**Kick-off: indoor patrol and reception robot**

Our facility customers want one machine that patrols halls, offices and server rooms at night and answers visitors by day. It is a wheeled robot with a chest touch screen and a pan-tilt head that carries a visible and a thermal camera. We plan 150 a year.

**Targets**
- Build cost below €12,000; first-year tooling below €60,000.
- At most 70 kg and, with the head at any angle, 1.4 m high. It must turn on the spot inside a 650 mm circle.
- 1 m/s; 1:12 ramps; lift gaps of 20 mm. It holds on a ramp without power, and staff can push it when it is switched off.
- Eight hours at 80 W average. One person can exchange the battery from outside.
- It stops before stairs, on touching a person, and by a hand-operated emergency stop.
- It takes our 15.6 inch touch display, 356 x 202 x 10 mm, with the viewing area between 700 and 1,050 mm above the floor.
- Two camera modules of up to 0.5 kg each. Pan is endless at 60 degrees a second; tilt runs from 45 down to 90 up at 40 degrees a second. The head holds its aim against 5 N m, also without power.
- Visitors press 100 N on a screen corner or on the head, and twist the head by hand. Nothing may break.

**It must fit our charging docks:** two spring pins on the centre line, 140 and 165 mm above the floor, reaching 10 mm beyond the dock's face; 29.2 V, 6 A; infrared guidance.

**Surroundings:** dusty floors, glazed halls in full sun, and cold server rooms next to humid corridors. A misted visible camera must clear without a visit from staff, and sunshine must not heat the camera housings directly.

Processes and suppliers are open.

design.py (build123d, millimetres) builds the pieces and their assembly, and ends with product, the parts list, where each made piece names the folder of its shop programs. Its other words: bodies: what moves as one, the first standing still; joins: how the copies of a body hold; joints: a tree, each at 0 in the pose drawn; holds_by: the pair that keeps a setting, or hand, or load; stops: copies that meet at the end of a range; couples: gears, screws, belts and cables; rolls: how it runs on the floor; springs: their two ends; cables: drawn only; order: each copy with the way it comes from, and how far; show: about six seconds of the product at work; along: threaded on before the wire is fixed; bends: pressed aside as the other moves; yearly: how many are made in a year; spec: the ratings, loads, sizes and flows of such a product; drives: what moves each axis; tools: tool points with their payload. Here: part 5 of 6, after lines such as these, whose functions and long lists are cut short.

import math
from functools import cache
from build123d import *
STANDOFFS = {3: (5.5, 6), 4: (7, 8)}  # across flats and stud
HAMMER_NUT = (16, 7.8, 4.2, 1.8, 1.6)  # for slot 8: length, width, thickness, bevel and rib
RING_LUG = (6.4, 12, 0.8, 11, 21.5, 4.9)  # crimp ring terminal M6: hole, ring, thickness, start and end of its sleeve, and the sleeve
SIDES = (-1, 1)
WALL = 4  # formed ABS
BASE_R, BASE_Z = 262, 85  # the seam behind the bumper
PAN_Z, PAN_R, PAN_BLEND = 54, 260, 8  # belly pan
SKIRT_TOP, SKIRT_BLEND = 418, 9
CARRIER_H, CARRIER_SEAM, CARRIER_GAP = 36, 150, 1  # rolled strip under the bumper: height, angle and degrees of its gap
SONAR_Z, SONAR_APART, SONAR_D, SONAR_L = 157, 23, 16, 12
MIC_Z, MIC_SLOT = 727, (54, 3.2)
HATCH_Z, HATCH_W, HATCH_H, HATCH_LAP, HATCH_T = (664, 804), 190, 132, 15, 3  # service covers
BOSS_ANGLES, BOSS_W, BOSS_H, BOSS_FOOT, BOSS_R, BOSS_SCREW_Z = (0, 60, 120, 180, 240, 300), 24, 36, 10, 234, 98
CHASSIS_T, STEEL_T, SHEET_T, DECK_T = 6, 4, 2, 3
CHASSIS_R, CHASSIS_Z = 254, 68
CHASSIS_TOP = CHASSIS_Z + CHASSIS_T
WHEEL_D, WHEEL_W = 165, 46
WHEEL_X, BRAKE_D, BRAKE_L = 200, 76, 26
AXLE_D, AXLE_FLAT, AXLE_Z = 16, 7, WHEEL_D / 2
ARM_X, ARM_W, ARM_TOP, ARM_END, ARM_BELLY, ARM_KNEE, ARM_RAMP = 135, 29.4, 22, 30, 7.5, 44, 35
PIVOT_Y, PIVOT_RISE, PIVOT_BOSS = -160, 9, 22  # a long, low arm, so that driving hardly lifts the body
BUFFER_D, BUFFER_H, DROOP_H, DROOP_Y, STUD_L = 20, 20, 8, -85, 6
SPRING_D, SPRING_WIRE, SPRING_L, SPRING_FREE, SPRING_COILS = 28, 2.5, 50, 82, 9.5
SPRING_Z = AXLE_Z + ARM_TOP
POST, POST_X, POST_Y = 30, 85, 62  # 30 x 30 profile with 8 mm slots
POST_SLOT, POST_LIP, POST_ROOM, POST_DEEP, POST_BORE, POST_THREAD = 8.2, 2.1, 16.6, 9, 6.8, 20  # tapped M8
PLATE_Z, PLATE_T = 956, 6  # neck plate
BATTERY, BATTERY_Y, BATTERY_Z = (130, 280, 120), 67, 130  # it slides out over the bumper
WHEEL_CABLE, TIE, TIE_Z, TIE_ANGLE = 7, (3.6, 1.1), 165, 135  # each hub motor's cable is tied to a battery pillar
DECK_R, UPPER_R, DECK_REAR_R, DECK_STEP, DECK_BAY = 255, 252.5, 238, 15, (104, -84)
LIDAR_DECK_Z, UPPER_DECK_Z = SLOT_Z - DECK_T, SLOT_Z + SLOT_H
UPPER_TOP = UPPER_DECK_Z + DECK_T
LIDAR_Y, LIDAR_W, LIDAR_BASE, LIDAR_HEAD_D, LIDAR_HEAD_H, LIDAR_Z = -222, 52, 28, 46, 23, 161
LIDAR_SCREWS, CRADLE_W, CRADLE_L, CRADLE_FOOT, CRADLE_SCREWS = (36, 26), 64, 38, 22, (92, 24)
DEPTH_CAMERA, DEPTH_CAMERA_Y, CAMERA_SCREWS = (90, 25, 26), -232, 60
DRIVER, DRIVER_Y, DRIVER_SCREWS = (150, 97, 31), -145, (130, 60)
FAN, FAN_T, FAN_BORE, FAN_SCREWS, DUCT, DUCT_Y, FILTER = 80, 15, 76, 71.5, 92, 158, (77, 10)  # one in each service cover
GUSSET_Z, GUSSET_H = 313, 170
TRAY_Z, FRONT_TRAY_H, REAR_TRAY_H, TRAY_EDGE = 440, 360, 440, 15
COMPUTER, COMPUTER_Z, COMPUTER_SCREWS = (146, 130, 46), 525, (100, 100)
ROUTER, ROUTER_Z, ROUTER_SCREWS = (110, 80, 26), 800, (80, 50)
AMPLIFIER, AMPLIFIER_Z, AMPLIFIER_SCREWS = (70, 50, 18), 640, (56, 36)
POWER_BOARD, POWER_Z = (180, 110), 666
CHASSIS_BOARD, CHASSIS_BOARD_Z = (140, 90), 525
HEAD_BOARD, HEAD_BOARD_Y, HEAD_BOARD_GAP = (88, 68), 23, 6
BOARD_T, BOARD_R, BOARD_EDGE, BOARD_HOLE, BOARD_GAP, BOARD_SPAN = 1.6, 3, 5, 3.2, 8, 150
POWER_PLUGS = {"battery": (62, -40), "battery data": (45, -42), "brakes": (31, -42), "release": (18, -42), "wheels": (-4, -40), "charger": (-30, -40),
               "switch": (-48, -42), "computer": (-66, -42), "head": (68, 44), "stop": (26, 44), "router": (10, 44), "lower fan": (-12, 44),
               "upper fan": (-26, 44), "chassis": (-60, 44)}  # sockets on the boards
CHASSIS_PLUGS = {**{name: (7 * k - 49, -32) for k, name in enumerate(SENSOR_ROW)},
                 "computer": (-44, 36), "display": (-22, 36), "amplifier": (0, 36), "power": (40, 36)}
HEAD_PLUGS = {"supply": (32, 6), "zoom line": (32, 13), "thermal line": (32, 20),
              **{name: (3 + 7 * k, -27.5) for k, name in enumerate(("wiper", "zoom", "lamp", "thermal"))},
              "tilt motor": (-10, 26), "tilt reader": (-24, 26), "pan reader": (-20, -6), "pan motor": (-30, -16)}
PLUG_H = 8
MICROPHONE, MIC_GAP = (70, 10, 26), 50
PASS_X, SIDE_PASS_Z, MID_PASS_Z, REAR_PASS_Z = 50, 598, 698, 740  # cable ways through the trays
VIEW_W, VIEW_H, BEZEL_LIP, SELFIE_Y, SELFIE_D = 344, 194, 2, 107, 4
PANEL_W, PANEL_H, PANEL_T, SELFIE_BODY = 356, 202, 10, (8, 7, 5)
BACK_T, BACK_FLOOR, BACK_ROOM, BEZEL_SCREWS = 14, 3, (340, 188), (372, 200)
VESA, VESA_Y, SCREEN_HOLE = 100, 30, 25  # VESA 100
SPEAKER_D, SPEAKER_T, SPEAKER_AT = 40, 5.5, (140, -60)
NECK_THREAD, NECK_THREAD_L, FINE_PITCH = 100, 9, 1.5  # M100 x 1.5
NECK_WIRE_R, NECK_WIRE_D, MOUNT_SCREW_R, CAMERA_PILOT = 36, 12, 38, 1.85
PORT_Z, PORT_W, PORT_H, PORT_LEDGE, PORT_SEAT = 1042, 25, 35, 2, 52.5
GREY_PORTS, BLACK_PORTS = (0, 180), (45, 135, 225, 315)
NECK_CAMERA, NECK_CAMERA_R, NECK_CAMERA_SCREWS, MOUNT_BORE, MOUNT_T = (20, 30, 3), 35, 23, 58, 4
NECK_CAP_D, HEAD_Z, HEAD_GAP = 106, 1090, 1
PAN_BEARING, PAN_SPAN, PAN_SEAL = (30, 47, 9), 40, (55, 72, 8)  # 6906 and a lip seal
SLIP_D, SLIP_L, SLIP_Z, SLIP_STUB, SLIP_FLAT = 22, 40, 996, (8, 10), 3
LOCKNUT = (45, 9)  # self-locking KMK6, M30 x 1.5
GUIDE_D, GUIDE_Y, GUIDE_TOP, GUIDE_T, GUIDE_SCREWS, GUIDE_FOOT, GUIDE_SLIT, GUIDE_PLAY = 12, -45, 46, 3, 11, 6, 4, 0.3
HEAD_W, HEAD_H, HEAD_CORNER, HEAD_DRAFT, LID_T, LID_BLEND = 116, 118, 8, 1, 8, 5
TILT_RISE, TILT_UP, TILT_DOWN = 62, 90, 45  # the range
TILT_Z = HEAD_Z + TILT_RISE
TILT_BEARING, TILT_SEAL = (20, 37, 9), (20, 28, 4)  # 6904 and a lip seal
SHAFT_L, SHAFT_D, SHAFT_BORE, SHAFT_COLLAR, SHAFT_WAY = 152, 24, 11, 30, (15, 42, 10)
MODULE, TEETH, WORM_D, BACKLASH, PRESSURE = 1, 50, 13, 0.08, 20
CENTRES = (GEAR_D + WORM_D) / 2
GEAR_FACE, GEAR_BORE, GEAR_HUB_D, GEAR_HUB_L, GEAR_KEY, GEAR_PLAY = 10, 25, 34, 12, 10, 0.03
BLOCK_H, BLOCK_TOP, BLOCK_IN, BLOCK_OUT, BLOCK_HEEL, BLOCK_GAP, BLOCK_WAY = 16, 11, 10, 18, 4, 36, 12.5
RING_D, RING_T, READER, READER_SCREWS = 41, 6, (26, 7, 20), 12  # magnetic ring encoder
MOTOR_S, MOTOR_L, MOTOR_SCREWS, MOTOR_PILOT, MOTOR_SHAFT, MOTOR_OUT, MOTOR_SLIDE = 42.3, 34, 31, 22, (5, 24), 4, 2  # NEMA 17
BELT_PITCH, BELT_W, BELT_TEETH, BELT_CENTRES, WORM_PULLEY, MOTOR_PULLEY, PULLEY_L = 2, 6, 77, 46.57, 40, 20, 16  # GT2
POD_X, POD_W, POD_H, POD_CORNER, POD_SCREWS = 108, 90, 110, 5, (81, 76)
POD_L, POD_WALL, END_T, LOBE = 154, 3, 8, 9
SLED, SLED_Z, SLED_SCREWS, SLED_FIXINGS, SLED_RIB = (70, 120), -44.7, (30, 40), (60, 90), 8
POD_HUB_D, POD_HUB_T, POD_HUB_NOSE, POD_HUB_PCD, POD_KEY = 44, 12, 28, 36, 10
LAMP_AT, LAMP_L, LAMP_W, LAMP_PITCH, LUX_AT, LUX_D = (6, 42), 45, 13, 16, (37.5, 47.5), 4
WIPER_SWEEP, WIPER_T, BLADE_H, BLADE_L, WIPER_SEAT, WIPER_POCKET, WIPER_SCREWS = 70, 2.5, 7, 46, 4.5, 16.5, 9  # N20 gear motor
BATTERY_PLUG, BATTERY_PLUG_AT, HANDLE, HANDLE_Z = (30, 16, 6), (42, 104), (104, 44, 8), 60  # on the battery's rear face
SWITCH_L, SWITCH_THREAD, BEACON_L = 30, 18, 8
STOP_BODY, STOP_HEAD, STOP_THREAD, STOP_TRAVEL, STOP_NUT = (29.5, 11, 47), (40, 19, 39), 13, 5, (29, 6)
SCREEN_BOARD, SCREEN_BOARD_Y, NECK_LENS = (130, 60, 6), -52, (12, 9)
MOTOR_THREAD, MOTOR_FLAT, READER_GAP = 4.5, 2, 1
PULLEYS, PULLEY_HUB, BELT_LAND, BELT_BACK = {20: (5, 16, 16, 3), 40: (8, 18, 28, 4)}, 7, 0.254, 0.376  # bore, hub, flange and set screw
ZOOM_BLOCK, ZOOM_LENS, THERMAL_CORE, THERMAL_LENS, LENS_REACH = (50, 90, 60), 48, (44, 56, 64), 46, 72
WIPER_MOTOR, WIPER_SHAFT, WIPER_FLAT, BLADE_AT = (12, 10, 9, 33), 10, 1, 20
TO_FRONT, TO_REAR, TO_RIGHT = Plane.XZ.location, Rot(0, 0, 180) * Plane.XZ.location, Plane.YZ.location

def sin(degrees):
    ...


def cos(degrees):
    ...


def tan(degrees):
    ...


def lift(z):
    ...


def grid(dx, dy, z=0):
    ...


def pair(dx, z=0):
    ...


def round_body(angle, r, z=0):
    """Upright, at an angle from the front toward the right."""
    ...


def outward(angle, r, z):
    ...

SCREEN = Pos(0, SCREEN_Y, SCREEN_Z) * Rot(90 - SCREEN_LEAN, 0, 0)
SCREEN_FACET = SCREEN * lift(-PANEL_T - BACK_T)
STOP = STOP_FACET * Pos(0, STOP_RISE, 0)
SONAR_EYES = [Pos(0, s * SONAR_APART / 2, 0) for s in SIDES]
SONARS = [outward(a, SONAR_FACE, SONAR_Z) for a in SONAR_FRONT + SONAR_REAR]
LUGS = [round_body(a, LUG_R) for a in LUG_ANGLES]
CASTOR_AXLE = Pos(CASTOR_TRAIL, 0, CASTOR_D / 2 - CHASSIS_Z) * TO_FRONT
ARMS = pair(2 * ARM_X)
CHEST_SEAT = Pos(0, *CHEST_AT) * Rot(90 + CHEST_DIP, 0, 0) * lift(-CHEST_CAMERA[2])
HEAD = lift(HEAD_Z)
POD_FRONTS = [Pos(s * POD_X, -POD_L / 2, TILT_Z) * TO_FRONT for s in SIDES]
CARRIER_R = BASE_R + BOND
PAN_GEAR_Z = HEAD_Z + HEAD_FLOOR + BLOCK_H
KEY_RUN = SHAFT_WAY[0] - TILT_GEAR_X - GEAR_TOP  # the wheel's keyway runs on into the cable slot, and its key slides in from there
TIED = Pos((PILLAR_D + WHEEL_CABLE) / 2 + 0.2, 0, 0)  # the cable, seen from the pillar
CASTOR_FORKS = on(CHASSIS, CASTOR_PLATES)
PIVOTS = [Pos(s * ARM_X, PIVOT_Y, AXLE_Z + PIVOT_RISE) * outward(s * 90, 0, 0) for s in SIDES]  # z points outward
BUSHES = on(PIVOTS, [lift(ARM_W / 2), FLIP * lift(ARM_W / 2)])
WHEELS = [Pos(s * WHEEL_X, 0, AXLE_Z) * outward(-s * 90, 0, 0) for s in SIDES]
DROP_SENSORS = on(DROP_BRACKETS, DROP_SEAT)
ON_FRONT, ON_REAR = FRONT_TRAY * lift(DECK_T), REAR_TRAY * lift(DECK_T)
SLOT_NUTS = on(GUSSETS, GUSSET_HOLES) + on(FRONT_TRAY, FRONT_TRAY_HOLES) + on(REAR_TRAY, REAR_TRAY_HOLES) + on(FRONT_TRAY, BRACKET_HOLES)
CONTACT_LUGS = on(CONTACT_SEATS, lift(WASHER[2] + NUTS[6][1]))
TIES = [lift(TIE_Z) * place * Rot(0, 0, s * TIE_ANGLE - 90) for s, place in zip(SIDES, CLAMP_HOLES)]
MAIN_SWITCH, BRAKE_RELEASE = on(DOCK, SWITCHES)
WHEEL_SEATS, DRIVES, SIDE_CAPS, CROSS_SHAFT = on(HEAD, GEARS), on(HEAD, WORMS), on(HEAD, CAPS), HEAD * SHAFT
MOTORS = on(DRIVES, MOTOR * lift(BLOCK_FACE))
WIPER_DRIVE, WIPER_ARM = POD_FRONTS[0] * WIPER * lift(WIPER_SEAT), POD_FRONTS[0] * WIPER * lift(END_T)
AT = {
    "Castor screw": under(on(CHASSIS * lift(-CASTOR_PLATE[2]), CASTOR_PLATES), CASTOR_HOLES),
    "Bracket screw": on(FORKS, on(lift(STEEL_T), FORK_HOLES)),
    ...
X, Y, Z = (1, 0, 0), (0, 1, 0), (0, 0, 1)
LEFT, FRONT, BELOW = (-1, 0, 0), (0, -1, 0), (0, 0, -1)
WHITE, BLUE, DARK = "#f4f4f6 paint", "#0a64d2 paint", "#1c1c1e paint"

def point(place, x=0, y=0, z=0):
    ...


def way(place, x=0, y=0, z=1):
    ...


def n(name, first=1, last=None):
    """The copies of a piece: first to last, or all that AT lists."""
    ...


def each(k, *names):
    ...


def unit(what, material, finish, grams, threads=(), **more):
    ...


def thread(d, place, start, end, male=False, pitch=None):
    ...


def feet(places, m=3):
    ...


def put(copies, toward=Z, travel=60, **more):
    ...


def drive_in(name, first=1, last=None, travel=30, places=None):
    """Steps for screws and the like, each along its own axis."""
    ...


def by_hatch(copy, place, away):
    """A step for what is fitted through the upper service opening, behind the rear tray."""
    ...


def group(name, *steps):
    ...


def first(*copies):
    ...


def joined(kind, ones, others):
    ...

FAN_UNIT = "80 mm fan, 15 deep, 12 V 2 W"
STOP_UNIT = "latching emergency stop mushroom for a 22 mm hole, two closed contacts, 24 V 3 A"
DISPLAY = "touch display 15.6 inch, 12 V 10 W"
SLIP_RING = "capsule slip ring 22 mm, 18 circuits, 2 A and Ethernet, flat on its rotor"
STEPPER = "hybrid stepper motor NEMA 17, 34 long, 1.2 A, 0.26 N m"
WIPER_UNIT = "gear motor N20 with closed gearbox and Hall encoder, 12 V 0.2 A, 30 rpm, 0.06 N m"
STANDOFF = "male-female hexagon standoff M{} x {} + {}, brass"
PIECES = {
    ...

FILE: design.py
    "Lidar": unit("2D lidar 270 degrees 25 m, Ethernet, 12 V 3 W", "PC", "#101012 plastic", 180, feet(grid(*LIDAR_SCREWS))),
    "Depth camera": unit("stereo depth camera, USB, 5 V 2 W", "aluminium", DARK, 75, feet(pair(CAMERA_SCREWS))),
    "Wheel driver": unit("dual hub motor driver 24 V, 2 x 15 A, 30 A peak, CAN", "aluminium", "black anodised aluminium", 430, feet(grid(*DRIVER_SCREWS))),
    "Fan frame": unit(FAN_UNIT, "PBT-GF30", "black plastic", 32),
    "Fan rotor": unit(FAN_UNIT, "PBT-GF30", "dark grey plastic", 22),
    "Filter pad": unit("open-cell air filter foam 30 ppi, 77 round, 10 thick", "foam", "black rubber", 1.4),
    "Hammer nut": unit("steel T-nut M5 for slot 8", "mild steel", "zinc steel", 3.6, [thread(5, lift(-POST_LIP), HAMMER_NUT[4], -HAMMER_NUT[2])]),
    **{name: unit(STANDOFF.format(m, length, STANDOFFS[m][1]), "brass", "brass", grams,
                  [thread(m, Pos(), 0, -STANDOFFS[m][1], True), thread(m, lift(length), 0, -STANDOFFS[m][1])])
       for name, m, length, grams in (("Pan standoff", 4, CHASSIS_Z - PAN_Z - WALL, 3.6), ("Board standoff", 3, BOARD_GAP, 1.7),
                                      ("Sensor standoff", 3, MIC_GAP, 11))},
    "Amplifier": unit("audio amplifier module 12 V, 2 x 2 W", "aluminium", "black anodised aluminium", 70, feet(grid(*AMPLIFIER_SCREWS))),
    "Chest camera": unit("structured-light obstacle camera, USB, 5 V 2 W", "aluminium", DARK, 60, feet(pair(CAMERA_SCREWS))),
    "Microphone array": unit("four-microphone array, USB, 5 V", "ABS", "black plastic", 20, feet(pair(CAMERA_SCREWS))),
    "Computer": unit("fanless navigation computer 9 to 36 V, 25 W, VESA 100", "aluminium", "black anodised aluminium", 1100, feet(grid(*COMPUTER_SCREWS), 4)),
    "Router": unit("Wi-Fi and cellular router with Ethernet switch, 12 V 5 W", "steel", "dark grey paint", 280, feet(grid(*ROUTER_SCREWS))),
    "Sonar": unit("ultrasonic transducer 16 mm, 40 kHz", "aluminium", WHITE, 3),
    "Chest lens": unit("sensor lens 16 mm", "glass", "#c8ccd2 plastic", 1),
    "Small chest lens": unit("sensor lens 8 mm", "glass", "#c8ccd2 plastic", 0.25),
    "Stop button body": unit(STOP_UNIT, "PA6", "yellow plastic", 14, [thread(22, Pos(), -STOP_THREAD, 0, True, FINE_PITCH)]),
    "Stop button head": unit(STOP_UNIT, "PA6", "red plastic", 14),
    "Stop button nut": unit(STOP_UNIT, "PA6", "grey plastic", 4, [thread(22, Pos(), 0, STOP_NUT[1], False, FINE_PITCH)]),
    "Stop button contacts": unit(STOP_UNIT, "PA6", "grey plastic", 28),
    "Speaker": unit("speaker 40 mm, 8 ohm, 2 W", "steel", "black plastic", 9),
    "Display": unit(DISPLAY, "glass", "#0a2a78 plastic", 1250),
    "Screen board": unit("display controller board, HDMI and USB, 12 V", "FR4", "green", 60),
    "Bezel camera": unit("face camera module 2 megapixel, USB, 5 V", "PC", "#3a3a44 plastic", 1),
    "Neck camera": unit("night camera board 2 megapixel with M12 lens, USB, 5 V", "FR4", "black plastic", 9),
    "Pan seal": unit("rotary shaft seal 55 x 72 x 8, type A, nbr", "rubber NBR", "black rubber", 20),
    "Tilt seal": unit("rotary shaft seal 20 x 28 x 4, nbr", "rubber NBR", "black rubber", 2),
    "Slip ring stator": unit(SLIP_RING, "aluminium", "black anodised aluminium", 30),
    "Slip ring rotor": unit(SLIP_RING, "PBT-GF30", "black plastic", 6),
    **{f"{axis} {side} ring": unit(f"ball bearing {number}-2RS, {size[0]} x {size[1]} x {size[2]}", "bearing steel 100Cr6", "steel", grams)
       for axis, number, size, weights in (("Pan", 6906, PAN_BEARING, (18, 31)), ("Tilt", 6904, TILT_BEARING, (13, 24)))
       for side, grams in zip(("inner", "outer"), weights)},
    "Locknut": unit("self-locking bearing locknut KMK6, M30 x 1.5", "steel", "steel", 50, [thread(PAN_BEARING[0], Pos(), 0, LOCKNUT[1], False, FINE_PITCH)]),
    **{name: unit(f"parallel key DIN 6885 A 4 x 4 x {length}", "steel C45", "steel", 1.1) for name, length in (("Wheel key", GEAR_KEY), ("Pod key", POD_KEY))},
    "Disc spring": unit("disc spring DIN 2093 C 50, 50 x 25.4 x 1.25, 2.85 high", "spring steel", "blackened spring steel", 14.3),
    "Circlip": unit("shaft circlip DIN 471 25 x 1.2, groove 23.9 x 1.3", "spring steel", "blackened spring steel", 1.8, flexible=True),
    "Worm shim": unit("precision shim ring 13 x 15.9 x 0.3, steel, picked from a set of 0.1 to 0.7 in steps of 0.02", "steel", "steel", 0.15),
    "Encoder ring": unit("magnetic encoder ring 34 x 41 x 6 with home mark", "ferrite", "dark grey plastic", 10),
    "Encoder reader": unit("magnetic ring reader 5 V, quadrature and index", "PBT-GF30", "black plastic", 6),
    "Stepper case": unit(STEPPER, "laminated steel", "black paint", 216, [thread(3, p, 0, -MOTOR_THREAD) for p in grid(MOTOR_SCREWS, MOTOR_SCREWS)]),
    "Stepper shaft": unit(STEPPER, "stainless steel 303", "ground steel", 4),

    **{name: unit(f"timing pulley GT2, {teeth} teeth, 6 mm belt, bore {PULLEYS[teeth][0]}", "aluminium 6061", "aluminium", grams,
                  [thread(PULLEYS[teeth][3], lift(PULLEY_HUB / 2) * Rot(0, 90, 0), PULLEYS[teeth][0] / 2, PULLEYS[teeth][1] / 2)])
       for name, teeth, grams in (("Worm pulley", WORM_PULLEY, 14), ("Motor pulley", MOTOR_PULLEY, 6))},
    "Belt": unit(f"timing belt round-tooth {BELT_PITCH} mm, {BELT_W} wide, endless, {BELT_PITCH * BELT_TEETH} long, {BELT_TEETH} teeth", "rubber",
                 "black rubber", 1.2, flexible=True),
    "Head board spacer": unit("round spacer M3 x 6, bore 3.2, outside 6, nylon", "PA6", "white plastic", 0.15),
    "Zoom block": unit("zoom camera block 30x, Ethernet, 12 V 4 W", "aluminium", DARK, 290, feet(grid(*SLED_SCREWS))),
    "Thermal core": unit("thermal camera core 384 x 288 with lens, Ethernet, 12 V 2 W", "aluminium", DARK, 260, feet(grid(*SLED_SCREWS))),
    "Glass pane": unit("stepped camera window 68 x 8, coated glass", "glass", "#34343c plastic", 58),
    "Germanium pane": unit("stepped thermal window 68 x 8, coated germanium", "germanium", "#3a3a42 plastic", 135),
    "Lamp": unit("LED lamp module with three reflectors, 12 V 1.5 W", "aluminium", "chrome", 6),
    "Light sensor": unit("light sensor 4 mm, 5 V", "PC", "dark grey plastic", 0.2),
    "Wiper motor": unit(WIPER_UNIT, "steel", "zinc steel", 10, [thread(1.6, p, 0, -2) for p in pair(WIPER_SCREWS)]),
    "Wiper shaft": unit(WIPER_UNIT, "steel", "steel", 0.7),
}
HANDS, AXES = ("left", "right"), ("pan", "tilt")
CASTOR_NAMES = [f"{end} {hand} castor" for end in ("front", "rear") for hand in HANDS]
BODIES = {
    "frame": [],
    **{f"{hand} arm": [*each(k, "Swing arm", "Hub stator", "Hub brake", "Axle cap", "Bump stop"), *n("Bush", 2 * k - 1, 2 * k),
                       *n("Axle screw", 2 * k - 1, 2 * k)] for k, hand in enumerate(HANDS, 1)},
    **{f"{hand} wheel": each(k, "Hub rotor", "Tyre") for k, hand in enumerate(HANDS, 1)},
    **{name: [f"Castor fork-{k}"] for k, name in enumerate(CASTOR_NAMES, 1)},
    **{f"{name} wheel": [f"Castor wheel-{k}"] for k, name in enumerate(CASTOR_NAMES, 1)},
    "stop button": ["Stop button head-1"],
    "head": [
        *each(1, "Head housing", "Pan hub", "Wire guide", "Slip ring rotor", "Head cover", "Head board"), *n("Stop pin", 1, 2), *n("Worm outer ring", 1, 4),
        *[c for k in (1, 2) for c in each(k, "Pan outer ring", "Tilt outer ring", "Worm block", "Motor plate", "Encoder reader", "Stepper case", "Belt",
            "Pan block screw", "Tilt block screw")],
        *[c for name in ("Hub screw", "Guide screw", "Plate screw", "Reader screw", "Motor screw", "Bearing cap", "Tilt seal", "Bearing cap screw",
                         "Head board spacer", "Head board screw", "Lid screw", "Block pin", "Worm shim") for c in n(name)],
    ],
    **{f"{axis} worm": [*each(k, "Worm", "Worm pulley", "Worm pulley screw"), *n("Worm inner ring", 2 * k - 1, 2 * k)] for k, axis in enumerate(AXES, 1)},
    **{f"{axis} rotor": each(k, "Stepper shaft", "Motor pulley", "Motor pulley screw") for k, axis in enumerate(AXES, 1)},
    "pods": [
        *each(1, "Cross shaft", "Zoom block", "Thermal core", "Zoom front", "Thermal front", "Glass pane", "Germanium pane", "Lamp", "Lamp window",
              "Light sensor", "Wiper motor", "Zoom rim", "Thermal rim"),
        *each(2, "Disc spring", "Clutch washer", "Worm wheel", "Clutch hub", "Wheel key", "Circlip", "Encoder ring"), "Shaft pin-1",
        *[c for k in (1, 2) for c in each(k, "Tilt inner ring", "Pod tube", "Pod hub", "Camera sled", "Pod back", "Pane seal", "Window ring", "Shield spacer",
            "Sun shield")],
        *[c for name in ("Pod key", "Pod hub screw", "Pod set screw", "Sled screw", "Sled nut", "Rib screw", "End screw", "Ring screw", "Shield screw",
                         "Wiper motor screw") for c in n(name)],
    ],
    "wiper": each(1, "Wiper shaft", "Wiper arm", "Wiper screw", "Wiper blade"),
}
DROOP = math.degrees(math.atan((AXLE_Z + ARM_BELLY - CHASSIS_TOP - DROOP_H) / (DROOP_Y + BUFFER_D / 2 - PIVOT_Y)))
BUMP = math.degrees(math.atan((SPRING_L - 2 * BUFFER_H) / (BUFFER_D / 2 - PIVOT_Y)))


def hinge(name, on_body, moves, place, axis=None, **more):
    return {"name": name, "type": "hinge", "on": on_body, "moves": moves, "at": point(place), "axis": list(axis or way(place)), **more}


def suspension(k):
    return [
        group(f"arm {k}", first(f"Swing arm-{k}"), *drive_in("Bush", 2 * k - 1, 2 * k, 15, BUSHES), put(f"Bump stop-{k}")),
        put(f"@arm {k}"), *drive_in("Pivot screw", k, k, 55), *drive_in("Pivot nut", k, k, 14),
        put(each(k, "Hub stator", "Hub brake", "Hub rotor", "Tyre"), BELOW, 120), put(f"Axle cap-{k}", BELOW), *drive_in("Axle screw", 2 * k - 1, 2 * k),
        put(f"Wheel spring-{k}"),
        group(f"bridge {k}", first(f"Spring bridge-{k}"), put(f"Bump stop-{k + 2}", BELOW, 10)), put(f"@bridge {k}", Z, 100),
    ]


def drop_unit(k):
    return group(f"drop {k}", first(f"Drop bracket-{k}"), *drive_in("Drop nut", 2 * k - 1, 2 * k, 10), put(f"Drop sensor-{k}", way(DROP_SENSORS[k - 1]), 5),
                 *drive_in("Drop screw", 2 * k - 1, 2 * k))


def fan_unit(k):
    return group(f"cover {k}", first(f"Service cover-{k}"), put(f"Fan duct-{k}", FRONT), put(f"Filter pad-{k}", FRONT),
                 put(each(k, "Fan frame", "Fan rotor"), FRONT), *drive_in("Fan screw", 4 * k - 3, 4 * k))


def worm_drive(k):
    along, top = way(DRIVES[k - 1]), way(DRIVES[k - 1], 0, 1, 0)
    bearings = [each(j, "Worm inner ring", "Worm outer ring") for j in (2 * k - 1, 2 * k)]
    return group(
        f"{AXES[k - 1]} drive", first(f"Worm block-{k}"), put(f"Worm shim-{k}", along),
        group(f"worm {k}", first(f"Worm-{k}"), put(bearings[0], [-v for v in along]), put(bearings[1], along)), put(f"@worm {k}", along),
        put(f"Encoder reader-{k}", top, 20), *drive_in("Reader screw", 2 * k - 1, 2 * k), put(f"Motor plate-{k}", along, 25),
        *drive_in("Plate screw", 3 * k - 2, 3 * k),
        put(each(k, "Stepper case", "Stepper shaft"), [-v for v in along]), *drive_in("Motor screw", 4 * k - 3, 4 * k),
        put(each(k, "Worm pulley", "Motor pulley"), along, 25), *drive_in("Worm pulley screw", k, k, 10), *drive_in("Motor pulley screw", k, k, 10),
        {"put": [f"Belt-{k}"], "in_place": "wound"},  # looped over both pulleys, then tightened by sliding the motor
    )


def pod(k, camera, front, pane_name, rim, *fittings):
    out = (LEFT, X)[k - 1]
    return [
        group(f"pod {k}", first(f"Pod tube-{k}"), {"put": [f"Pod hub-{k}"], "path": [[10 * v for v in out], [0, POD_L, 0]]},
              *drive_in("Pod hub screw", 4 * k - 3, 4 * k)),
        put(f"@pod {k}", out, 30), *drive_in("Pod set screw", k, k, 15),
        group(f"sled {k}", first(f"Camera sled-{k}"), *drive_in("Sled nut", 4 * k - 3, 4 * k, 10), put(camera), *drive_in("Sled screw", 4 * k - 3, 4 * k)),
        put(f"@sled {k}", Y, POD_L + 10), *drive_in("Rib screw", 4 * k - 3, 4 * k),
        group(f"front {k}", first(front), put(f"Pane seal-{k}", Y), put(pane_name, Y), put(f"Window ring-{k}", Y),
              *drive_in("Ring screw", 4 * k - 3, 4 * k), put(rim, FRONT), *fittings),
        put(f"@front {k}", FRONT), put(f"Pod back-{k}", Y),
    ]


SCREEN_OUT, SCREEN_IN, STOP_OUT, STOP_IN = way(SCREEN), way(SCREEN, z=-1), way(STOP), way(STOP, z=-1)
HEAD_ORDER = group(
    "head", first("Head housing-1"),
    group("pan bearing", first("Pan hub-1"), put(each(1, "Pan inner ring", "Pan outer ring"), BELOW), put(each(2, "Pan inner ring", "Pan outer ring")),
          put("Spindle-1", BELOW, 120), put("Locknut-1"), put(each(1, "Slip ring stator", "Slip ring rotor"), BELOW, 80), *drive_in("Slip ring screw")),
    put("@pan bearing", BELOW), *drive_in("Hub screw"),
    *[put(copy, Z, HEAD_H) for copy in each(1, "Disc spring", "Clutch washer", "Worm wheel")], {"put": ["Wheel key-1"], "path": [[10, 0, 0], [0, 0, HEAD_H]]},
    *[put(copy, Z, HEAD_H) for copy in each(1, "Clutch hub", "Circlip", "Encoder ring")], put("Wire guide-1", Z, 180), *drive_in("Guide screw", travel=HEAD_H),
    worm_drive(1), {"put": ["@pan drive"], "path": [[0, 3, 0], [0, 0, HEAD_H]]}, *drive_in("Block pin", 1, 2, 20),
    *drive_in("Pan block screw", places=AT["Block screw"][:2]),
    group("tilt wheel", first("Clutch hub-2"), put("Encoder ring-2", X), *[put(copy, LEFT) for copy in each(2, "Worm wheel", "Clutch washer", "Disc spring")]),
    put("@tilt wheel", Z, HEAD_H), put("Cross shaft-1", LEFT, SHAFT_L), {"put": ["Wheel key-2"], "path": [[KEY_RUN, 0, 0], [0, 0, HEAD_H]]},
    put("Circlip-2", X, 100), *drive_in("Stop pin", travel=20), *drive_in("Shaft pin", travel=20),
    worm_drive(2), {"put": ["@tilt drive"], "path": [[1, -4.8, 0], [0, 0, HEAD_H]]}, *drive_in("Block pin", 3, 4, 20),
    *drive_in("Tilt block screw", places=AT["Block screw"][2:]),
    *[step for k, out in enumerate((LEFT, X), 1) for step in (put(each(k, "Tilt inner ring", "Tilt outer ring"), out), put(f"Bearing cap-{k}", out),
        put(f"Tilt seal-{k}", out))],
    *drive_in("Bearing cap screw"), *drive_in("Pod key"),
    group("neck", first("Neck housing-1"), group("neck cameras", first("Camera mount-1"), *drive_in("Neck camera"), *drive_in("Neck camera screw")),
          put("@neck cameras", Z, 100),
          *drive_in("Mount screw", travel=100), *drive_in("Grey window"), *drive_in("Black window"), put("Neck cap-1"), put("Pan seal-1")),
    put("@neck", BELOW, 130), *drive_in("Spindle screw"),
    *pod(1, "Zoom block-1", "Zoom front-1", "Glass pane-1", "Zoom rim-1", put(["Lamp-1", "Light sensor-1"], FRONT), put("Lamp window-1", FRONT),
         put(["Wiper motor-1", "Wiper shaft-1"], Y), *drive_in("Wiper motor screw")),
    *pod(2, "Thermal core-1", "Thermal front-1", "Germanium pane-1", "Thermal rim-1"), *drive_in("End screw"),
    group("wiper", first("Wiper arm-1"), put("Wiper blade-1", Y, 10)), put("@wiper", FRONT), *drive_in("Wiper screw", travel=6),
    # The lid goes on last: every lead has the slack to be plugged in while it is held above the rim.
    group("lid", first("Head cover-1"), *drive_in("Head board spacer"), put("Head board-1", BELOW), *drive_in("Head board screw")), put("@lid"),
    *drive_in("Lid screw"),
)
ORDER = [
    first("Chassis plate-1"),
    put(n("Pivot bracket", 1, 2)), *drive_in("Bracket screw"), put(n("Droop stop", 1, 2)), *suspension(1), *suspension(2), *drive_in("Bridge screw"),
    group("battery tray", first("Battery tray-1"), *drive_in("Tray nut", travel=10)), put("@battery tray"), *drive_in("Tray screw"),
    put(n("Battery pillar", 1, 2)), *drive_in("Battery screw", 1, 2), {"put": n("Cable tie", 1, 2), "in_place": "tied"},
    group("battery bar", first("Battery bar-1"), put("Battery foam-1", BELOW)), put("@battery bar"), *drive_in("Battery screw", 3, 4),
    put(n("Post", 1, 4)), *drive_in("Post screw", 1, 4), put(n("Deck pillar", 1, 6)), *drive_in("Pillar screw", 1, 6),
    group("base", first("Base shell-1"), *[put(f"Shell boss-{k}", way(round_body(a, 0), 0, 1, 0), 20) for k, a in enumerate(BOSS_ANGLES, 1)],
          *drive_in("Door insert"), *drive_in("Drop window")),
    put("@base", Z, PLATE_Z), *drive_in("Boss screw", travel=SKIRT_TOP),
    *drive_in("Pan standoff"), put("Belly pan-1", BELOW, 100), *drive_in("Pan screw"),
    *[put(each(k, "Castor head", "Castor fork", "Castor wheel"), BELOW) for k in (1, 2, 3, 4)], *drive_in("Castor screw", travel=CHASSIS_Z),
    put("Bumper carrier-1", BELOW, 120), *drive_in("Carrier screw"),
    {"put": ["Safety edge-1"], "in_place": "wound"},  # laid once round the carrier, its ends butted at the back
    group("lidar", first("Lidar cradle-1"), *drive_in("Cradle nut", travel=10), put("Lidar-1"), *drive_in("Lidar screw"), put("Lidar deck-1"),
          *drive_in("Cradle screw")),
    put("@lidar", Z, PLATE_Z),
    group("slot wall", first("Slot wall-1"), put(n("Wall spacer", 1, 2)), *drive_in("Wall screw")), put("@slot wall"), put(n("Deck spacer", 1, 4)),
    group("upper deck", first("Upper deck-1"), put(["Depth camera-1", "Wheel driver-1"]), *drive_in("Deck unit screw"),
          *[step for k in (1, 2, 3, 4) for step in (drop_unit(k), put(f"@drop {k}"))], *drive_in("Drop bracket screw"),
          put(n("Skirt pillar", 1, 4)), *drive_in("Pillar screw", 7)),
    put("@upper deck", Z, PLATE_Z), *drive_in("Deck screw", travel=60),
    put(n("Hammer nut", 1, len(SLOT_NUTS)), Z, PLATE_Z), put(n("Gusset", 1, 2), Z, PLATE_Z), *drive_in("Slot screw", 1, 8, 12),
    put("Skirt-1", Z, PLATE_Z), *drive_in("Skirt screw"), put("Dark window-1", FRONT), *drive_in("Sonar holder"), *drive_in("Sonar"),
    group("front tray", first("Front tray-1"), *drive_in("Tray grommet", 1, 3, 10), *drive_in("Board standoff", 1, 4),
          put(["Chassis board-1", "Amplifier-1"], FRONT), *drive_in("Board screw", 1, 4),
          group("microphones", first("Microphone array-1"), *drive_in("Sensor standoff")), put("@microphones", FRONT), *drive_in("Tray unit screw", 1, 6)),
    group("screen bracket", first("Screen bracket-1"), *drive_in("Clinch nut", travel=10)),
    put("@front tray", FRONT), *drive_in("Slot screw", 9, 12), put("@screen bracket", FRONT), *drive_in("Slot screw", 17),
    group("neck plate", first("Neck plate-1"), *drive_in("Neck pin", travel=15)), put("@neck plate"), *drive_in("Post screw", 5),
    group("top", first("Top cover-1"), put(n("Top block", 1, 2), BELOW)), put("@top"), *drive_in("Top screw"), put("Collar-1"),
    # The head is screwed on from below while the frame is still open at both sides and the back.
    HEAD_ORDER, put("@head", Z, 80), *drive_in("Neck screw"),
    group("chest", first("Torso front-1"), *[put(f"Torso lug-{k}", way(LUGS[k - 1], 0, 1, 0), 20) for k in (1, 4)], *drive_in("Seam strip"),
          put(["Chest panel-1", "Chest disc-1"], FRONT), put([*n("Chest lens", 1, 2), "Small chest lens-1"], FRONT), *drive_in("Side strip"),
          group("chest camera", first("Chest holder-1"), put("Chest camera-1", way(CHEST_SEAT)), *drive_in("Holder screw")), put("@chest camera", Y)),
    put("@chest", FRONT, BASE_R), put(["Lug screw-1", "Lug screw-4"], BELOW, 30),
    *[step for k in (2, 3) for step in (group(f"lug {k}", first(f"Torso lug-{k}"), *drive_in("Lug insert", k - 1, k - 1)), put(f"@lug {k}", BELOW))],
    *drive_in("Lug screw", 2, 3),
    group("rear tray", first("Rear tray-1"), *drive_in("Tray grommet", 4, 5, 10), *drive_in("Board standoff", 5),
          put(["Power board-1", "Computer-1", "Router-1"], Y), *drive_in("Board screw", 5), *drive_in("Computer screw"), *drive_in("Tray unit screw", 7)),
    put("@rear tray", Y), *drive_in("Slot screw", 13, 16),
    group("back", first("Torso rear-1"), *drive_in("Cover insert")), put("@back", Y, BASE_R), *drive_in("Back screw"),
    put("Waist band-1", Z, HEAD_Z), *drive_in("Band screw"), put(n("Shield spacer", 1, 2)), put(n("Sun shield", 1, 2)), *drive_in("Shield screw"),
    put(each(1, "Stop button body", "Stop button head"), STOP_OUT), by_hatch("Stop button nut-1", STOP * lift(-WALL - STOP_NUT[1] / 2), Vector(STOP_IN) * 12),
    by_hatch("Stop button contacts-1", STOP * lift(-(STOP_THREAD + STOP_BODY[2]) / 2), Vector(STOP_IN) * 2),
    put("Screen back-1", SCREEN_OUT), *drive_in("VESA screw"), put(n("Speaker", 1, 2), SCREEN_OUT),
    group("screen", first("Screen bezel-1"), *drive_in("Bezel insert"), put("Bezel camera-1", SCREEN_IN), put("Display-1", SCREEN_IN),
          put("Screen board-1", SCREEN_IN)),
    put("@screen", SCREEN_OUT), *drive_in("Bezel screw", travel=20),
    *[step for k in (1, 2) for step in (fan_unit(k), put(f"@cover {k}", Y))], *drive_in("Cover screw"),
    # The battery slides in, and out by its handle, with only its door and its catch off.
    put("Battery-1", Y, BATTERY[1] + 70), put("Battery catch-1", Y), *drive_in("Catch screw"),
    group("door", first("Charging block-1"), *drive_in("Docking sensor"), put(["Main switch-1", "Brake release-1"], Y), *drive_in("Switch nut", travel=60),
          put(n("Charging contact", 1, 2), Y), *drive_in("Contact washer"), *drive_in("Contact nut"), *drive_in("Contact lug"),
          *drive_in("Contact lock nut"), put("Battery door-1", Y)),
    put("@door", Y), *drive_in("Door screw"),
]
SHOW_RUN, HAND, HEAD_PEAK = 600, 100, 5  # mm; a visitor leaning on it, N; peak torque of pan and tilt, N m


def cable(d, finish, *corners):
    """A cable through its corners, bent at three diameters; a body's name goes before the corners that lie on it."""
    body, bodies, points = "frame", [], []
    for corner in corners:
        if isinstance(corner, str):
            body = corner
        else:
            bodies.append(body)
            points.append(Vector(*corner))
    legs = [b - a for a, b in zip(points, points[1:])]
    stations = [(0, points[0], legs[0])]
    wanted = [0, *[max(3.3 * d * tan(before.get_angle(after) / 2), d) for before, after in zip(legs, legs[1:])], 0]
    for k, (before, after) in enumerate(zip(legs, legs[1:]), 1):
        setback = wanted[k] * min(1, 0.98 * before.length / (wanted[k - 1] + wanted[k]), 0.98 * after.length / (wanted[k] + wanted[k + 1]))
        stations += [(k, points[k] - before.normalized() * setback, before), (k, points[k] + after.normalized() * setback, after)]
    stations.append((-1, points[-1], legs[-1]))
    return {"d": d, "finish": finish, "through": [[bodies[k], [round(v, 2) for v in at], [round(v, 4) for v in along.normalized()]]
        for k, at, along in stations]}


def from_power(name, out=46, dx=0):
    x, y = POWER_PLUGS[name]
    return [point(ON_REAR, x + dx, POWER_Z + y, BOARD_GAP + BOARD_T + h) for h in (PLUG_H, out)]


def from_chassis(name, out=30):
    x, y = CHASSIS_PLUGS[name]
    return [point(ON_FRONT, x, CHASSIS_BOARD_Z + y, BOARD_GAP + BOARD_T + h) for h in (PLUG_H, out)]


def from_head(name, z, dx=0, dy=0):
    x, y = HEAD_PLUGS[name]
    return ["head", (x + dx, HEAD_BOARD_Y - y + dy, HEAD_Z + HEAD_H - HEAD_BOARD_GAP - BOARD_T - PLUG_H), (x + dx, HEAD_BOARD_Y - y + dy, z)]


def down(corners, z):
    """The same corners, and on straight up or down to that height."""
    return [*corners, (*corners[-1][:2], z)]


def under_deck(name, *corners, d=3, z=LIDAR_DECK_Z - 9):
    """From the chassis board down through the decks' bay."""
    x, y = CHASSIS_PLUGS[name][0], DECK_BAY[1] + 4.5
    return cable(d, DATA, *down(from_chassis(name), GUSSET_Z + 20), (x, y, GUSSET_Z - 30), (x, y, z), *corners)


def past_battery(name, s, z, *corners, d=3):
    """Round the outside of a gusset, so that nothing lies over the battery."""
    x = s * (POST_X + POST / 2 + DECK_T + 5)
    return cable(d, DATA, *down(from_chassis(name), z), (x, -100, z), (x, POST_Y + POST, z), (s * POST_X, 140, z), *corners)


def to_door(s, lane, y, end):
    """Down beside the battery and up again, which is slack to set the door aside, and across at that y to its end."""
    x = s * (BATTERY[0] / 2 + 5 + 4 * lane)
    return [(x, 150, BATTERY_TOP + 5), (x, 160, BASE_Z + 10), (x, 205, BASE_Z + 10), (x, y, end[2]), *[(end[0], y, end[2])] * (abs(end[1] - y) > 1), end]


def to_battery(dx):
    x, y, z = point(Pos(0, BATTERY_Y + BATTERY[1] / 2, BATTERY_Z) * TO_REAR, *BATTERY_PLUG_AT, BATTERY_PLUG[2])
    return [(x + dx, y + 12, BATTERY_TOP + 30), (x + dx, y + 16, z), (x + dx, y, z)]


def through_tray(name, s):
    """From the power board's upper row through a grommet of the rear tray."""
    plug, out = from_power(name, 30)
    return [plug, out, (s * PASS_X, out[1], REAR_PASS_Z), (s * PASS_X, 30, REAR_PASS_Z)]


def to_computer(x, y, z):
    """Down the inside of the frame and into the computer from below."""
    port = point(ON_REAR, -x, COMPUTER_Z - COMPUTER[1] / 2, 12)
    return [(x, y, z), (x, y, TRAY_Z - 18), (x, port[1], TRAY_Z - 18), port]


def to_router(x):
    return [point(ON_REAR, -x, ROUTER_Z - 20, ROUTER[2] + h) for h in (24, 0)]


def into_screen(x, *corners):
    return [point(SCREEN_FACET, x, VESA_Y, -40), point(SCREEN_FACET, x, VESA_Y, SCREEN_WAY), *[point(SCREEN_FACET, *c) for c in corners]]


def into_pod(name, dx, d, s, y, out, *corners):
    """From the head board's rear edge in a loop, whose slack lasts for the whole tilt, into the shaft's slot and on to the left (-1) or right (1)."""
    start, far, top = SHAFT_WAY[0] + s * (LOOP_START - out), SHAFT_WAY[0] - s * (LOOP_REACH + out), TILT_Z + LOOP_TOP + out
    return cable(d, DATA, *from_head(name, top, dx), (start, y, top), (far, y, top), "pods", (far, y, top - LOOP_DROP - 1.6 * out), (start, y, TILT_Z - out),
                 *corners)


POWER, DATA, RED = "black rubber", "grey rubber", "red rubber"
UNDER, SCREEN_WAY, BATTERY_TOP, DRIVER_TOP = LIDAR_DECK_Z - 9, 10, BATTERY_Z + BATTERY[2], UPPER_TOP + DRIVER[2]
LOOP_START, LOOP_REACH, LOOP_TOP, LOOP_DROP = 7.5, 19.5, 31, 15  # the pod cables' loops above the cross shaft
SONAR_BACKS = [[point(p * eye, z=-SONAR_L - h) for eye in SONAR_EYES for h in (14, 0)] for p in SONARS]
CABLES = [
    *[cable(4.5, finish, *down(from_power("battery", dx=4 * s), GUSSET_Z), *to_battery(-5 - 4 * s)) for s, finish in zip(SIDES, (POWER, RED))],
    cable(3, DATA, *down(from_power("battery data"), GUSSET_Z), *to_battery(9)),
    cable(8, POWER, *down(from_power("wheels"), GUSSET_Z), *down([(-POWER_PLUGS["wheels"][0] + 16, DRIVER_Y, GUSSET_Z)], DRIVER_TOP)),
    *[cable(3, finish, *down(from_power("charger", dx=2.5 * s), GUSSET_Z), *to_door(1, lane, point(lug, z=2)[1], point(lug, RING_LUG[4], 0, 2)))
      for lane, s, finish, lug in zip((0, 1), SIDES, (POWER, RED), CONTACT_LUGS)],
    *[cable(3, POWER, *down(from_power(name), GUSSET_Z), *to_door(s, 2, 221, point(switch, z=-SWITCH_L)))
      for name, s, switch in (("switch", 1, MAIN_SWITCH), ("release", -1, BRAKE_RELEASE))],
    *[cable(3, POWER, f"{hand} arm", point(wheel, s * -BRAKE_D / 2 * cos(45), BRAKE_D / 2 * sin(45), (WHEEL_W + BRAKE_L) / 2),
            (s * (WHEEL_X - 36), 32, AXLE_Z + 55), "frame", (s * (POST_X + 5), 32, AXLE_Z + 55), (s * (POST_X + 5), 32, GUSSET_Z - 30),
            (s * 50, 32, GUSSET_Z - 15), (s * 40, 110, GUSSET_Z + 30), *down(from_power("brakes", dx=-2.5 * s), GUSSET_Z + 80)[::-1])
      for s, hand, wheel in zip(SIDES, HANDS, WHEELS)],
    *[cable(1.5, finish, *down(from_power(name, out, dx), z + FAN), *down([(-POWER_PLUGS[name][0] - dx, DUCT_Y - FAN_T / 2, z + FAN)], z + FAN / 2))
      for name, out, z in zip(("lower fan", "upper fan"), (26, 30), HATCH_Z) for dx, finish in ((-1.25, RED), (1.25, POWER))],
    cable(4, POWER, *down(from_power("computer", 26), COMPUTER_Z + COMPUTER[1] / 2)),
    cable(4, POWER, *from_power("router", 40), *to_router(-POWER_PLUGS["router"][0])),
    cable(5, POWER, *from_power("stop", 30), point(STOP, 0, -60, -39), point(STOP, 0, -19, -39)),
    cable(4, POWER, *through_tray("head", -1), (-PASS_X, 30, PLATE_Z - 80), *down([(-3, 0, PLATE_Z - 30)], SLIP_Z)),
    cable(5, POWER, *through_tray("chassis", 1), (PASS_X, 30, SIDE_PASS_Z), (PASS_X, -100, SIDE_PASS_Z), *down(from_chassis("power", 40), SIDE_PASS_Z)[::-1]),
    *[cable(WHEEL_CABLE, POWER, f"{hand} arm", (s * (ARM_X - ARM_W / 2 - 3), 0, AXLE_Z), (s * (POST_X - 7), 0, AXLE_Z), (s * (POST_X - 7), -10, AXLE_Z + 40),
            "frame", *[point(tie * TIED, z=z) for z in (-18, 18)], (s * (POST_X - 3), 0, BATTERY_TOP - 15), (s * (POST_X - 3), 0, GUSSET_Z - 15),
            (s * 120, -20, GUSSET_Z), (s * 120, -95, GUSSET_Z), *down([(s * 57, DRIVER_Y, GUSSET_Z - 23)], DRIVER_TOP))
            for s, hand, tie in zip(SIDES, HANDS, TIES)],
    cable(3, DATA, *down(from_chassis("driver"), DRIVER_TOP - DRIVER[2] / 4)),
    *[under_deck(f"sonar {k}", (CHASSIS_PLUGS[f"sonar {k}"][0], -104, UNDER), *[(s * 112, -100, UNDER)] * (k in (1, 4)), *SONAR_BACKS[k - 1][2:])
      for k, s in ((1, -1), (2, -1), (3, 1), (4, 1))],
    *[past_battery(f"sonar {k}", s, DRIVER_TOP + 10, (s * (POST_X + 2), 175, UNDER + 20), *SONAR_BACKS[k - 1][2:]) for k, s in ((5, -1), (6, 1))],
    *[cable(2, DATA, backs[1], backs[0], backs[2], backs[3]) for backs in SONAR_BACKS],
    *[cable(2.5, DATA, *down(from_chassis(f"drop {k}"), GUSSET_Z - 15), *[point(DROP_SENSORS[k - 1], z=z) for z in (-25, 0)]) for k in (1, 2)],
    *[past_battery(f"drop {k}", s, DRIVER_TOP + 22, *[point(DROP_SENSORS[k - 1], z=z) for z in (-25, 0)], d=2.5) for k, s in ((3, -1), (4, 1))],
    under_deck("lidar", (CHASSIS_PLUGS["lidar"][0], LIDAR_Y + LIDAR_W / 2, UNDER)),
    *[past_battery(f"dock {k}", s, DRIVER_TOP + 14, *to_door(s, 3, 232, point(sensor, z=-BEACON_L))[1:])
      for k, s, sensor in zip((1, 2), SIDES, AT["Docking sensor"][::-1])],
    past_battery("edge", 1, DRIVER_TOP + 18, (POST_X + 8, 165, UNDER + 20), (96, 190, BOSS_SCREW_Z),
                 *[point(outward(CARRIER_SEAM, r, BOSS_SCREW_Z)) for r in (BASE_R - 20, CARRIER_R + SHEET_T + 3.2)]),
    cable(3, POWER, *down(from_chassis("amplifier"), AMPLIFIER_Z), point(ON_FRONT, 0, AMPLIFIER_Z, AMPLIFIER[2] * 0.75)),
    cable(3, POWER, *down(from_chassis("display"), AMPLIFIER_Z), (-50, -110, MID_PASS_Z), (-50, -100, HATCH_Z[1]),
          *into_screen(-5, (-25, SCREEN_BOARD_Y + SCREEN_BOARD[1] / 2, SCREEN_WAY))),
    cable(3, DATA, *down(from_chassis("computer"), SIDE_PASS_Z), *to_computer(-46, -30, SIDE_PASS_Z)),
    cable(4, DATA, (18, LIDAR_Y + LIDAR_W / 2, UNDER), (18, -160, UNDER), (62, -125, UNDER), (62, DECK_BAY[1] + 5, UNDER),
          (62, DECK_BAY[1] + 5, GUSSET_Z + 40), (62, 20, TRAY_Z), (PASS_X + 3, 20, REAR_PASS_Z + 4),
          point(ON_REAR, -PASS_X - 3, REAR_PASS_Z + 4, ROUTER[2] + 24), *to_router(40)),
    cable(4, DATA, *down([(30, DEPTH_CAMERA_Y + 6, UPPER_TOP + DEPTH_CAMERA[2])], DRIVER_TOP + 12), (70, -160, GUSSET_Z), (60, -100, TRAY_Z - 18),
          *to_computer(60, -30, TRAY_Z)[2:]),
    cable(3, DATA, point(CHEST_SEAT), point(CHEST_SEAT, z=-25), point(ON_FRONT, -5, MID_PASS_Z, MIC_GAP / 2), *to_computer(-5, -30, MID_PASS_Z)),
    cable(3, DATA, point(ON_FRONT, 5, MIC_Z, MIC_GAP), *[point(ON_FRONT, 5, z, MIC_GAP / 2) for z in (MIC_Z, MID_PASS_Z)], *to_computer(5, -30, MID_PASS_Z)),
    cable(3, DATA, point(ON_FRONT, 0, AMPLIFIER_Z + AMPLIFIER[1] / 2, 6), point(ON_FRONT, 0, MID_PASS_Z + 4, 8), *to_computer(0, -30, MID_PASS_Z + 4)),
    *[cable(1.2, finish, point(ON_FRONT, s * AMPLIFIER[0] / 2, AMPLIFIER_Z + t, 8), point(ON_FRONT, s * (58 - t), AMPLIFIER_Z + t, 8),
            (s * (58 - t), -92, HATCH_Z[1]),
            *into_screen(s * (9 + t), (s * (SPEAKER_AT[0] + t), SPEAKER_AT[1] + 40, SCREEN_WAY),
                         (s * (SPEAKER_AT[0] + 3 * t), SPEAKER_AT[1] + 7, BACK_FLOOR + SPEAKER_T)))
      for s in SIDES for t, finish in ((-0.8, POWER), (0.8, RED))],
    cable(5, DATA, *to_computer(16, -20, HATCH_Z[1] + 40)[::-1], *into_screen(2, (2, SCREEN_BOARD_Y + SCREEN_BOARD[1] / 2, SCREEN_WAY))),
    cable(1.5, DATA, *[point(SCREEN, *c) for c in ((0, SELFIE_Y, -SELFIE_BODY[2]), (0, SELFIE_Y, -PANEL_T - 3), (0, 80, -PANEL_T - 3), (25, 50, -PANEL_T - 3),
        (25, SCREEN_BOARD_Y + SCREEN_BOARD[1] / 2, -PANEL_T - 3))]),
    cable(4, DATA, *to_router(14)[::-1], point(ON_REAR, -62, REAR_PASS_Z, ROUTER[2] + 24), point(ON_REAR, -62, COMPUTER_Z + 90, 36),
          point(ON_REAR, -62, COMPUTER_Z + COMPUTER[1] / 2, 16)),
    cable(4, DATA, *to_router(-42)[::-1], point(ON_REAR, 42, PLATE_Z - 60, ROUTER[2] + 24), (-42, 40, PLATE_Z - 60), *down([(3, 3, PLATE_Z - 40)], SLIP_Z)),
    *[cable(2, DATA, *down([point(round_body(a, NECK_CAMERA_R + 2, PORT_Z - NECK_CAMERA[1] / 2))], PORT_Z - 30),
            *[point(round_body(b, NECK_WIRE_R + 6, PORT_Z - 42)) for b in range(a + s * 20, 180 - s * 20, s * 25)],
            (s * dx, NECK_WIRE_R + dy, PORT_Z - 44), (s * dx, NECK_WIRE_R + dy, PLATE_Z - 40), *to_computer(s * (28 + 2 * dy), NECK_WIRE_R, PLATE_Z - 110))
      for a, s, dx, dy in zip(BLACK_PORTS, (1, 1, -1, -1), (1.5, 1.5, 1.5, 1.5), (1.5, -1.5, -1.5, 1.5))],
    # Each lead to the head board has a service loop, so that the lid lifts 60 with all of them plugged in.
    *[cable(2, finish, "head", (dx, dy, SLIP_Z + SLIP_L + SLIP_STUB[1]), (dx, dy, HEAD_Z + GUIDE_TOP + rise), (20 + lane, dy, HEAD_Z + GUIDE_TOP + rise),
            (20 + lane, -52 + lane, PAN_GEAR_Z + 12), (40 - lane, -52 + lane, PAN_GEAR_Z + 12), (HEAD_PLUGS[name][0] + lane, 15, TILT_Z - 16),
            (HEAD_PLUGS[name][0] + lane, 15, TILT_Z + 12), *from_head(name, TILT_Z + 28, lane)[:0:-1])
      for name, finish, dx, dy, rise, lane in (("supply", RED, 1.4, 0, -2, 0), ("zoom line", DATA, -0.6, -1.1, 0.5, -2.5),
                                               ("thermal line", DATA, -0.6, 1.1, 0.5, 2.5))],
    cable(2.5, RED, *from_head("pan motor", TILT_Z - 16), *down([(-30, 57, TILT_Z - 16)], TILT_Z + 22), (-30, 45, TILT_Z + 22),
          point(MOTORS[0], 9, 10, -MOTOR_L)),
    cable(2.5, RED, *from_head("tilt motor", TILT_Z + 32), (-13, 35, TILT_Z + 32), (-13, 55, TILT_Z + 21), (-13, 35, TILT_Z + 10), (-9, 0, TILT_Z + 21),
          (-14, -MOTOR_OUT - CENTRES, TILT_Z + 16), point(MOTORS[1], 0, -MOTOR_S / 2, -9)),
    cable(2, DATA, *from_head("pan reader", TILT_Z + 10), (-41, 32, TILT_Z + 5), (-41, 55, TILT_Z - 10), (-30, 45, PAN_GEAR_Z + BLOCK_TOP + 4),
          (-READER[2] / 2, 36, PAN_GEAR_Z + BLOCK_TOP + 4)),
    cable(2, DATA, *from_head("tilt reader", TILT_Z + 33), (-24, 50, TILT_Z + 33), (-17, 50, TILT_Z + 19), (-16.5, 0, TILT_Z + 25), (-15.5, -16, TILT_Z + 21),
          *down([(-15.5, -28, TILT_Z + 19)], TILT_Z + READER[2] / 2)),
    into_pod("zoom", 0, 3, -1, -2.7, 0, (ZOOM_BLOCK[0] / 2 - POD_X, -2, TILT_Z - 1.5)),
    into_pod("thermal", 0, 3, 1, 2.7, 0, (POD_X - THERMAL_CORE[0] / 2, 2, TILT_Z)),

    *[into_pod(name, dx, 2, -1, 0, out, (-SHAFT_L / 2 - 4.5, out, TILT_Z + 1.8), (-SHAFT_L / 2 - 4.5, out, TILT_Z + 28), point(end, z=-14), point(end))
      for name, dx, out, end in (("wiper", 0, -2, WIPER_DRIVE * lift(-WIPER_MOTOR[3])), ("lamp", -1, 0, POD_FRONTS[0] * Pos(*LAMP_AT)),
                                 ("lamp", 1, 2, POD_FRONTS[0] * Pos(*LUX_AT, 2)))],
]

product = {
    "name": "Indoor patrol and reception robot",
    "yearly": 150,
    "pieces": PIECES,
    "bodies": BODIES,
    # Screws in metal and the neck cap's thread go in with medium thread locker, which is no join of its own here
    "joins": [
        *joined("press", n("Bush", 1, 4), n("Swing arm", 1, 2)), *joined("glue", n("Shell boss", 1, 6), "Base shell-1"),
        *joined("glue", n("Docking sensor"), "Charging block-1"), *joined("glue", "Charging block-1", "Battery door-1"),
        *joined("glue", "Safety edge-1", "Bumper carrier-1"), *joined("glue", n("Drop window"), "Base shell-1"),
        *joined("press", n("Clinch nut"), "Screen bracket-1"), *joined("press", n("Cradle nut"), "Lidar cradle-1"),
        *joined("press", n("Tray nut"), "Battery tray-1"), *joined("press", n("Drop nut"), n("Drop bracket", 1, 4)),
        *joined("press", n("Sled nut"), n("Camera sled", 1, 2)), *joined("glue", n("Fan duct", 1, 2), n("Service cover", 1, 2)),
        *joined("tie", n("Cable tie", 1, 2), n("Battery pillar", 1, 2)), *joined("glue", "Battery foam-1", "Battery bar-1"),
        *joined("glue", n("Top block", 1, 2), "Top cover-1"),
        *joined("glue", ["Dark window-1", *n("Sonar holder", 1, 4)], "Skirt-1"), *joined("glue", n("Sonar holder", 5), "Base shell-1"),
        *joined("glue", n("Sonar"), n("Sonar holder")),
        *joined("glue", [*n("Seam strip"), "Chest panel-1", "Chest disc-1", *n("Side strip"), "Torso lug-1", "Torso lug-4", "Chest holder-1"],
                "Torso front-1"), *joined("glue", [*n("Chest lens", 1, 2), "Small chest lens-1"], "Chest panel-1"),
        *joined("press", n("Door insert"), "Base shell-1"), *joined("press", n("Lug insert"), n("Torso lug", 2, 3)),
        *joined("press", n("Cover insert"), "Torso rear-1"), *joined("press", n("Bezel insert"), "Screen bezel-1"),  # knurled and melted in
        *joined("glue", n("Speaker", 1, 2), "Screen back-1"), *joined("glue", "Bezel camera-1", "Screen bezel-1"),
        *joined("glue", "Screen board-1", "Display-1"),  # on pads of foam tape, which are left off
        *joined("glue", n("Grey window") + n("Black window"), "Neck housing-1"), *joined("press", "Pan seal-1", "Neck cap-1"),
        *joined("press", n("Tilt seal"), n("Bearing cap")),
        *joined("press", n("Pan outer ring", 1, 2), "Pan hub-1"),
        *joined("press", n("Neck pin"), "Neck plate-1"), *joined("press", n("Block pin"), "Head housing-1"),
        *joined("press", n("Worm inner ring", 1, 4), n("Worm", 1, 2)), *joined("glue", n("Worm outer ring", 1, 4), n("Worm block", 1, 2)),
        *joined("press", n("Tilt inner ring", 1, 2), "Cross shaft-1"),
        *joined("glue", n("Encoder ring", 1, 2), n("Clutch hub", 1, 2)), *joined("press", n("Stop pin", 1, 2), "Head housing-1"),
        *joined("press", "Shaft pin-1", "Cross shaft-1"),
        *joined("glue", each(1, "Lamp", "Lamp window", "Light sensor", "Zoom rim"), "Zoom front-1"), *joined("glue", "Thermal rim-1", "Thermal front-1"),
        *joined("glue", "Wiper blade-1", "Wiper arm-1"),
    ],
    "joints": [
        *[hinge(f"{hand} suspension", "frame", f"{hand} arm", place, X, range=[-round(DROOP, 1), round(BUMP, 1)]) for hand, place in zip(HANDS, PIVOTS)],
        *[hinge(f"{hand} wheel", f"{hand} arm", f"{hand} wheel", place, X) for hand, place in zip(HANDS, WHEELS)],
        *[hinge(f"{name} swivel", "frame", name, place) for name, place in zip(CASTOR_NAMES, CASTOR_FORKS)],
        *[hinge(f"{name} wheel", name, f"{name} wheel", place * CASTOR_AXLE) for name, place in zip(CASTOR_NAMES, CASTOR_FORKS)],
        {"name": "stop", "type": "slide", "on": "frame", "moves": "stop button", "at": point(STOP), "axis": STOP_IN, "range": [0, STOP_TRAVEL],
         "holds_by": ["Stop button head-1", "Stop button body-1"]},
        hinge("pan", "frame", "head", HEAD),
        hinge("tilt", "head", "pods", CROSS_SHAFT, LEFT, range=[-TILT_DOWN, TILT_UP]),
        *[hinge(f"{axis} worm", "head", f"{axis} worm", place) for axis, place in zip(AXES, DRIVES)],
        *[hinge(f"{axis} rotor", "head", f"{axis} rotor", place) for axis, place in zip(AXES, MOTORS)],
        hinge("wiper", "pods", "wiper", WIPER_ARM, range=[0, WIPER_SWEEP]),
    ],
    "stops": [
        *[{"joint": f"{hand} suspension", "at": round(BUMP, 1), "between": [f"Bump stop-{k}", f"Bump stop-{k + 2}"]} for k, hand in enumerate(HANDS, 1)],
        *[{"joint": f"{hand} suspension", "at": -round(DROOP, 1), "between": each(k, "Swing arm", "Droop stop")} for k, hand in enumerate(HANDS, 1)],
        {"joint": "stop", "at": STOP_TRAVEL, "between": ["Stop button head-1", "Stop button body-1"]},
    ],
    "couples": [
        *[{"follows": f"{axis} worm", "drive": axis, "ratio": -TEETH, "between": each(k, "Worm", "Worm wheel")} for k, axis in enumerate(AXES, 1)],
        *[{"follows": f"{axis} rotor", "drive": f"{axis} worm", "between": each(k, "Motor pulley", "Worm pulley"), "belt": f"Belt-{k}"}
          for k, axis in enumerate(AXES, 1)],
    ],
    "bends": [["Wiper blade-1", other] for other in each(1, "Glass pane", "Zoom rim", "Zoom front")],
    "springs": [{"copy": f"Wheel spring-{k}", "from": [f"{hand} arm", point(ARMS[k - 1], z=SPRING_Z)],
                 "to": ["frame", point(ARMS[k - 1], z=SPRING_Z + SPRING_L)]} for k, hand in enumerate(HANDS, 1)],
    "rolls": {"along": list(FRONT), "wheels": [[f"{hand} wheel", f"Tyre-{k}"] for k, hand in enumerate(HANDS, 1)]},
